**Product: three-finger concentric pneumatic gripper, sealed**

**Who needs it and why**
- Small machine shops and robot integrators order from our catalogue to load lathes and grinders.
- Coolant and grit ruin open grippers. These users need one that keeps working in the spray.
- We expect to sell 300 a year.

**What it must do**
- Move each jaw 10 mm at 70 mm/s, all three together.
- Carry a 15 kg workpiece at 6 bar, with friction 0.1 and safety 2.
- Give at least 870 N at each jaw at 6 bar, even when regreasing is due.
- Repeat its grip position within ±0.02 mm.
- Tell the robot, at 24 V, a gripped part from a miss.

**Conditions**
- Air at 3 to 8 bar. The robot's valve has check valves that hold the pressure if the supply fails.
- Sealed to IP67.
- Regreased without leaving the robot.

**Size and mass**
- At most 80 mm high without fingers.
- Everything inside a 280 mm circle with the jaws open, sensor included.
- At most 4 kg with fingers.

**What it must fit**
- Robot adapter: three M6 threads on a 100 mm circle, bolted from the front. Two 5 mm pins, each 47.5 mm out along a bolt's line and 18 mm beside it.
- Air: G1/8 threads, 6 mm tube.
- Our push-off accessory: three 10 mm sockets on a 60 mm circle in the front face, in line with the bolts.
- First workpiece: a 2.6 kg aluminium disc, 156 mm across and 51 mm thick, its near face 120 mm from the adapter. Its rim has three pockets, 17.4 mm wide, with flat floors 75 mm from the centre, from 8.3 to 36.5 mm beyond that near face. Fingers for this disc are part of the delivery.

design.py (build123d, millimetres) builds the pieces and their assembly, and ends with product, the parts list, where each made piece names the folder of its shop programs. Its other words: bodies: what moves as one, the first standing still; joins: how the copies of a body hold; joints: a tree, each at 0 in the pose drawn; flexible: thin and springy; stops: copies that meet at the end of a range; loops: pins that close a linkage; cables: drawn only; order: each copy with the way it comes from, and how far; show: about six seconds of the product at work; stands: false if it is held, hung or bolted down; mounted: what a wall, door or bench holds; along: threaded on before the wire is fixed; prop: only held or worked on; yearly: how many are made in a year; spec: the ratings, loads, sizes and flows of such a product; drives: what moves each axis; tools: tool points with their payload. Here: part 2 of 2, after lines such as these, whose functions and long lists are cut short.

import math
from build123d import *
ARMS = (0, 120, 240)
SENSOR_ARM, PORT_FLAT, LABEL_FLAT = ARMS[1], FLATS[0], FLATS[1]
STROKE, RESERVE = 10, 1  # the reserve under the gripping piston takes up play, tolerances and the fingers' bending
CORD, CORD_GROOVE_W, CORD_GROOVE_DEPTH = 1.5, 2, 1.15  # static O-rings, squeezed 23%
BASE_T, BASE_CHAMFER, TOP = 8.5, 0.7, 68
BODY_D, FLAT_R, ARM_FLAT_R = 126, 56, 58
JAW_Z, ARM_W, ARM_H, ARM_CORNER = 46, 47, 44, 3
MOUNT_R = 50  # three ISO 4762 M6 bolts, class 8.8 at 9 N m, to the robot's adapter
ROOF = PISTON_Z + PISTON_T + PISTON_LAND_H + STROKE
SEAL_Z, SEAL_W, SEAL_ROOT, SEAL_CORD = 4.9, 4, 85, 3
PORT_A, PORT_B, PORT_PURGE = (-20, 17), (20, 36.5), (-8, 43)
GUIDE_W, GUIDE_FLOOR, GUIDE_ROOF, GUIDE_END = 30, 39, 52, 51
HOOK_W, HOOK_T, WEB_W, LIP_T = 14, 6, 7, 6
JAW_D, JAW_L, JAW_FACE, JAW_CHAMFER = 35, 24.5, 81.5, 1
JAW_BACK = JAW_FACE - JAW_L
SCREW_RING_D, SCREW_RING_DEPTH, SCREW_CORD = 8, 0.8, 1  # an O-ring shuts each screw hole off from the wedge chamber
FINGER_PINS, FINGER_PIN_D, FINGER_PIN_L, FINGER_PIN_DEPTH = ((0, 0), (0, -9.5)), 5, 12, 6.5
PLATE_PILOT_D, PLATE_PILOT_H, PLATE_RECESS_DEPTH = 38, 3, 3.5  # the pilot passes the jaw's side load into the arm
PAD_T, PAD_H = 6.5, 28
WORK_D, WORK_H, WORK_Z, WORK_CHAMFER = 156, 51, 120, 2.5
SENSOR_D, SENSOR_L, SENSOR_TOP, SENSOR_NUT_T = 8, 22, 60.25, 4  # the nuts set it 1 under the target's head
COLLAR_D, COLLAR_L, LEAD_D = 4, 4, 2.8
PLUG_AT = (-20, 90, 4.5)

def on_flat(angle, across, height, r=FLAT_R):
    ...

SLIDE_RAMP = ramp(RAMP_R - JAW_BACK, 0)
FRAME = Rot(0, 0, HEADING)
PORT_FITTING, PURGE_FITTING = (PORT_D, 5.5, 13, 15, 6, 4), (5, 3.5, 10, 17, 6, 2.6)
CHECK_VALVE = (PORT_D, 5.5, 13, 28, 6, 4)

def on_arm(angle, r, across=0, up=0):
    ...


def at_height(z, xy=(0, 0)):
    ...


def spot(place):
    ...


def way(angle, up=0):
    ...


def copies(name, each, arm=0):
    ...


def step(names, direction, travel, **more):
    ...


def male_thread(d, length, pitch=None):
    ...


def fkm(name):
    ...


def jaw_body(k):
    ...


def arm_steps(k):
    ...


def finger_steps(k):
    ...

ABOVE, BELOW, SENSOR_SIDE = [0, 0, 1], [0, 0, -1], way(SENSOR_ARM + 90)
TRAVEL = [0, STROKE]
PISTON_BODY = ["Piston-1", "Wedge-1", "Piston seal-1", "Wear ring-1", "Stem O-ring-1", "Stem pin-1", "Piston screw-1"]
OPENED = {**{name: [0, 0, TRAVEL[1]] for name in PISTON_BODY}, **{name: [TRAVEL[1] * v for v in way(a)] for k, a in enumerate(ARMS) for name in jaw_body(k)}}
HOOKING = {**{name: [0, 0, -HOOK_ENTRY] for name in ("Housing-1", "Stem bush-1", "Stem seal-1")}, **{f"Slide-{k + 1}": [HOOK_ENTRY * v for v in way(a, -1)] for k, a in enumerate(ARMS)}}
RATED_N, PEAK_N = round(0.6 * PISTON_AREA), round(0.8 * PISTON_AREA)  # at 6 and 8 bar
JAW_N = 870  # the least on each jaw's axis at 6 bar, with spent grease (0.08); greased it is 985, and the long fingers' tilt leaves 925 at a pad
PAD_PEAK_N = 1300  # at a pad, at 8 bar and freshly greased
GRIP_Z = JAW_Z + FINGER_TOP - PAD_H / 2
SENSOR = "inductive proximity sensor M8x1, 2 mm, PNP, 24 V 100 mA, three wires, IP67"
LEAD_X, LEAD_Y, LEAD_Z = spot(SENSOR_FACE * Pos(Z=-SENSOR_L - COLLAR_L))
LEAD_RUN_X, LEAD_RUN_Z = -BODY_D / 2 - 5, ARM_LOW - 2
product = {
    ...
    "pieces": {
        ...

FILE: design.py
        "Finger pin": {"bought": f"ISO2338 {FINGER_PIN_D}x{FINGER_PIN_L}"},
        "Base O-ring": fkm(f"ORING 87.5x{CORD}"),
        "Airway O-ring": fkm(f"ORING 4x{CORD}"),
        "Stem O-ring": fkm(f"ORING 9x{CORD}"),
        "Screw O-ring": fkm(f"ORING 6x{SCREW_CORD}"),
        "Plate O-ring": fkm(f"ORING {PLATE_PILOT_D}x{CORD}"),
        "Piston seal": fkm(f"ORING 84.5x{SEAL_CORD}"),
        "Stem seal": {**fkm("FKM U-cup rod seal 22 x 28 x 2.7"), "grams": 1},
        "Jaw seal": {**fkm("FKM rod seal with wiper lip 35 x 41 x 3"), "grams": 2},
        "Wear ring": {"bought": "split PTFE guide ring 90 x 87 x 2.5", "material": "PTFE", "finish": "brown plastic", "grams": 2, "flexible": True},
        "Air fitting": {"bought": "push-in fitting G1/8 for 6 mm tube, with its sealing ring", "material": "brass", "finish": "nickel", "grams": 11, "threads": male_thread(*PORT_FITTING[:2])},
        "Check valve": {"bought": "pilot check valve G1/8 with hand vent, for 6 mm tube, with its sealing ring, pilot tube and tee", "material": "brass", "finish": "nickel", "grams": 40,
                        "threads": male_thread(*CHECK_VALVE[:2])},
        "Purge fitting": {"bought": "push-in fitting M5 for 6 mm tube, with its sealing ring", "material": "brass", "finish": "nickel", "grams": 6, "threads": male_thread(*PURGE_FITTING[:2])},
        "Name plate": {"bought": "self-adhesive polyester name plate 24 x 9, blank", "material": "PET", "finish": "#a35fc8 plastic", "grams": 0.1},
        "Sensor": {"bought": SENSOR, "material": "brass", "finish": "chrome", "grams": 6, "threads": male_thread(SENSOR_D, SENSOR_L, 1)},
        "Sensor collar": {"bought": SENSOR, "material": "PC", "finish": "#f5b52a plastic", "grams": 0.1},
        "Sensor nut": {"bought": "ISO4035 M8x1", "finish": "stainless steel"},
        "Sensor plug": {"bought": "moulded M8 plug, three pins, keyed", "material": "TPU", "finish": "black plastic", "grams": 5},
        "Workpiece": {"bought": f"workpiece, aluminium disc {WORK_D} x {WORK_H}", "material": "aluminium 6061-T6", "finish": "clear anodised", "grams": 2600, "prop": True},
    },
    "bodies": {"frame": ["Housing-1"], "piston": PISTON_BODY, **{f"jaw {k + 1}": jaw_body(k) for k in range(3)}},
    "joins": [  # the bush is pressed in with retaining compound, which makes its seat airtight
        ["Stem bush-1", "Housing-1", "press"], ["Base pin-1", "Housing-1", "press"], ["Stem pin-1", "Piston-1", "press"], ["Name plate-1", "Housing-1", "glue"],
        *[[name, "Housing-1", "press"] for name in copies("Plate pin", 3)],
        *[[name, f"Round jaw-{k + 1}", "press"] for k in range(3) for name in copies("Joint pin", 2, k) + copies("Finger pin", 2, k)],
    ],
    "joints": [
        {"name": "piston", "type": "slide", "on": "frame", "moves": "piston", "at": [0, 0, ROOF], "axis": ABOVE, "range": TRAVEL},
        *[{"name": f"jaw {k + 1}", "type": "slide", "on": "frame", "moves": f"jaw {k + 1}", "at": spot(on_arm(a, GUIDE_END)), "axis": way(a), "range": TRAVEL} for k, a in enumerate(ARMS)],
    ],
    # Without work the jaws close on by the reserve, until the piston meets the base cover
    "stops": [{"joint": "piston", "at": TRAVEL[0], "between": ["Finger-1", "Workpiece-1"]}, {"joint": "piston", "at": TRAVEL[1], "between": ["Piston-1", "Housing-1"]}],
    "loops": [{"type": "slot", "between": [f"jaw {k + 1}", "piston"], "at": spot(on_arm(a, JAW_BACK) * SLIDE_RAMP * Pos(Z=HOOK_T / 2)), "axis": way(a + 90),
               "along": way(a, -1)} for k, a in enumerate(ARMS)],
    "drives": [{"joint": "piston", "by": ["Housing-1", "Piston-1"], "rated": RATED_N, "peak": PEAK_N, "speed": 70, "brake": False}],
    # Rated at 6 bar as the trade does: 3 x 985 N on the jaws, friction 0.1, safety 2. These long fingers reach into the work's rim, and hold it by form;
    # on a smooth rim they have safety 1.9 at 6 bar, and 2 from 6.4 bar.
    "tools": [{"on": "Finger-1", "at": [0, 0, GRIP_Z], "payload_kg": 15}],
    # Supply: air at 3 to 8 bar from the robot's 5/2 valve to fittings A (opens) and B (closes).
    # The robot's stop circuit cuts that valve, and its pilot check valves keep the grip.
    # If a hose tears, the gripper's own check valve in port B keeps it. A tee in hose A feeds that valve's pilot.
    # The jaws pump 25 cm3 a stroke: the M5 fitting vents the wedge chamber through an open 6 x 4 tube, 3 m at most, to a dry place, which keeps it within 0.05 bar.
    # It is never plugged; purge air, if wanted, comes through the same tube from a relieving regulator at 0.2 bar.
    # 24 V, 100 mA from the controller's input card feeds the sensor: plug pin 1 +24 V, pin 3 0 V, pin 4 signal, on one lead of 3 x 0.14 mm2.
    # Right under the target, the sensor would only report closed jaws; set 3 further out in its slot, it drops out within the reserve, and so tells a grip from a miss.
    # The sensor's moulded collar relieves the lead, which is tied to the air hoses at the wrist; the hoses are the robot's.
    "cables": [{"d": LEAD_D, "finish": "grey rubber", "through": [  # the lead's run under the arm
        ["frame", [LEAD_X, LEAD_Y, LEAD_Z], BELOW], ["frame", [LEAD_X, LEAD_Y + 13, LEAD_RUN_Z], [0, 1, 0]], ["frame", [LEAD_RUN_X, -10, LEAD_RUN_Z], [0, 1, 0]],
        ["frame", [LEAD_RUN_X, 45, LEAD_RUN_Z], [0, 1, 0]], ["frame", list(PLUG_AT), [1, 0, 0]]]}],
    "order": [
        {"put": ["Housing-1"]},
        {"group": "bush", "steps": [{"put": ["Stem bush-1"]}, step(["Stem seal-1"], BELOW, 10)]},
        step(["@bush"], BELOW, 40),
        *[step([f"Slide-{k + 1}"], way(a), 60) for k, a in enumerate(ARMS)],
        step(["Wedge-1"], ABOVE, 60, aside=HOOKING),  # the slides lie drawn back in their guides; the wedge drops in, and pushed home it draws them in
        {"group": "piston", "steps": [{"put": ["Piston-1"]}, step(["Piston seal-1"], ABOVE, 15), step(["Wear ring-1"], BELOW, 15), step(["Stem pin-1", "Stem O-ring-1"], ABOVE, 20)]},
        step(["@piston"], BELOW, 30),
        step(["Piston screw-1"], BELOW, 30),
        step(["Base pin-1", "Airway O-ring-1"], BELOW, 15),
        {"group": "base", "steps": [{"put": ["Base cover-1"]}, step(["Base O-ring-1"], ABOVE, 10), step(["Airway plug-1"], way(PORT_FLAT), 10)]},
        step(["@base"], BELOW, 20),
        step(copies("Base screw", 6), BELOW, 25),
        *arm_steps(0), *arm_steps(1), *arm_steps(2),
        step(["Cover gasket-1"], ABOVE, 10), step(["Top cover-1"], ABOVE, 10), step(copies("Cover screw", 9), ABOVE, 15),
        step(["Air fitting-1", "Check valve-1", "Purge fitting-1"], way(PORT_FLAT), 15),
        step(["Name plate-1"], way(LABEL_FLAT), 10),
        *finger_steps(0), *finger_steps(1), *finger_steps(2),
        {"group": "sensor", "steps": [{"put": ["Sensor-1", "Sensor collar-1"]}, step(["Sensor nut-2"], ABOVE, 20), step(["Sensor bracket-1"], ABOVE, 20), step(["Sensor nut-1"], ABOVE, 15)]},
        step(["@sensor"], SENSOR_SIDE, 30), step(copies("Bracket screw", 2), SENSOR_SIDE, 30), step(["Sensor plug-1"], ABOVE, 20),
        {"group": "target", "steps": [{"put": ["Target screw-1"]}, step(["Target nut-1"], way(SENSOR_ARM - 90), 45)]},
        step(["@target"], SENSOR_SIDE, 70),
        step(["Workpiece-1"], ABOVE, 45, aside=OPENED),
    ],
    "show": [{"move": {"piston": TRAVEL[1]}, "seconds": 1.5}, {"move": {"piston": 0}, "seconds": 1.5}, {"move": {"piston": TRAVEL[1]}, "seconds": 1.5}, {"move": {"piston": 0}, "seconds": 1.5}],
    "stands": False,
    "mounted": ["Base cover-1"],
    "spec": {
        "grams": 3500,
        "ip": 67,
        "volts": 24,
        "work": [{"drive": "piston", "by": "fluid", "out": "jaw 1", "travel": STROKE, "newtons": JAW_N, "rated": RATED_N}],
        "loads": [{"in": "Housing-1", "bar": 8}, *[{"on": f"Finger-{k + 1}", "newtons": PAD_PEAK_N, "way": way(a), "at": spot(on_arm(a, JAW_FACE - PAD_T, 0, GRIP_Z - JAW_Z))} for k, a in enumerate(ARMS)]],
        "flows": [{"of": "air", "bar": bar, "in": spot(FRAME * on_flat(PORT_FLAT, *port, FLAT_R + 3)), "out": spot(at_height(z, room)), "bore": 2.5}
                  for port, bar, z, room in ((PORT_A, 6, BASE_T, (0, 33)), (PORT_B, 6, ROOF - 3, (0, 33)), (PORT_PURGE, 0.2, TOP - 5, (0, 0)))],
        "mates": [["Housing-1", "G1/8"], ["Base cover-1", f"PCD {2 * MOUNT_R:g}"]],
    },
}
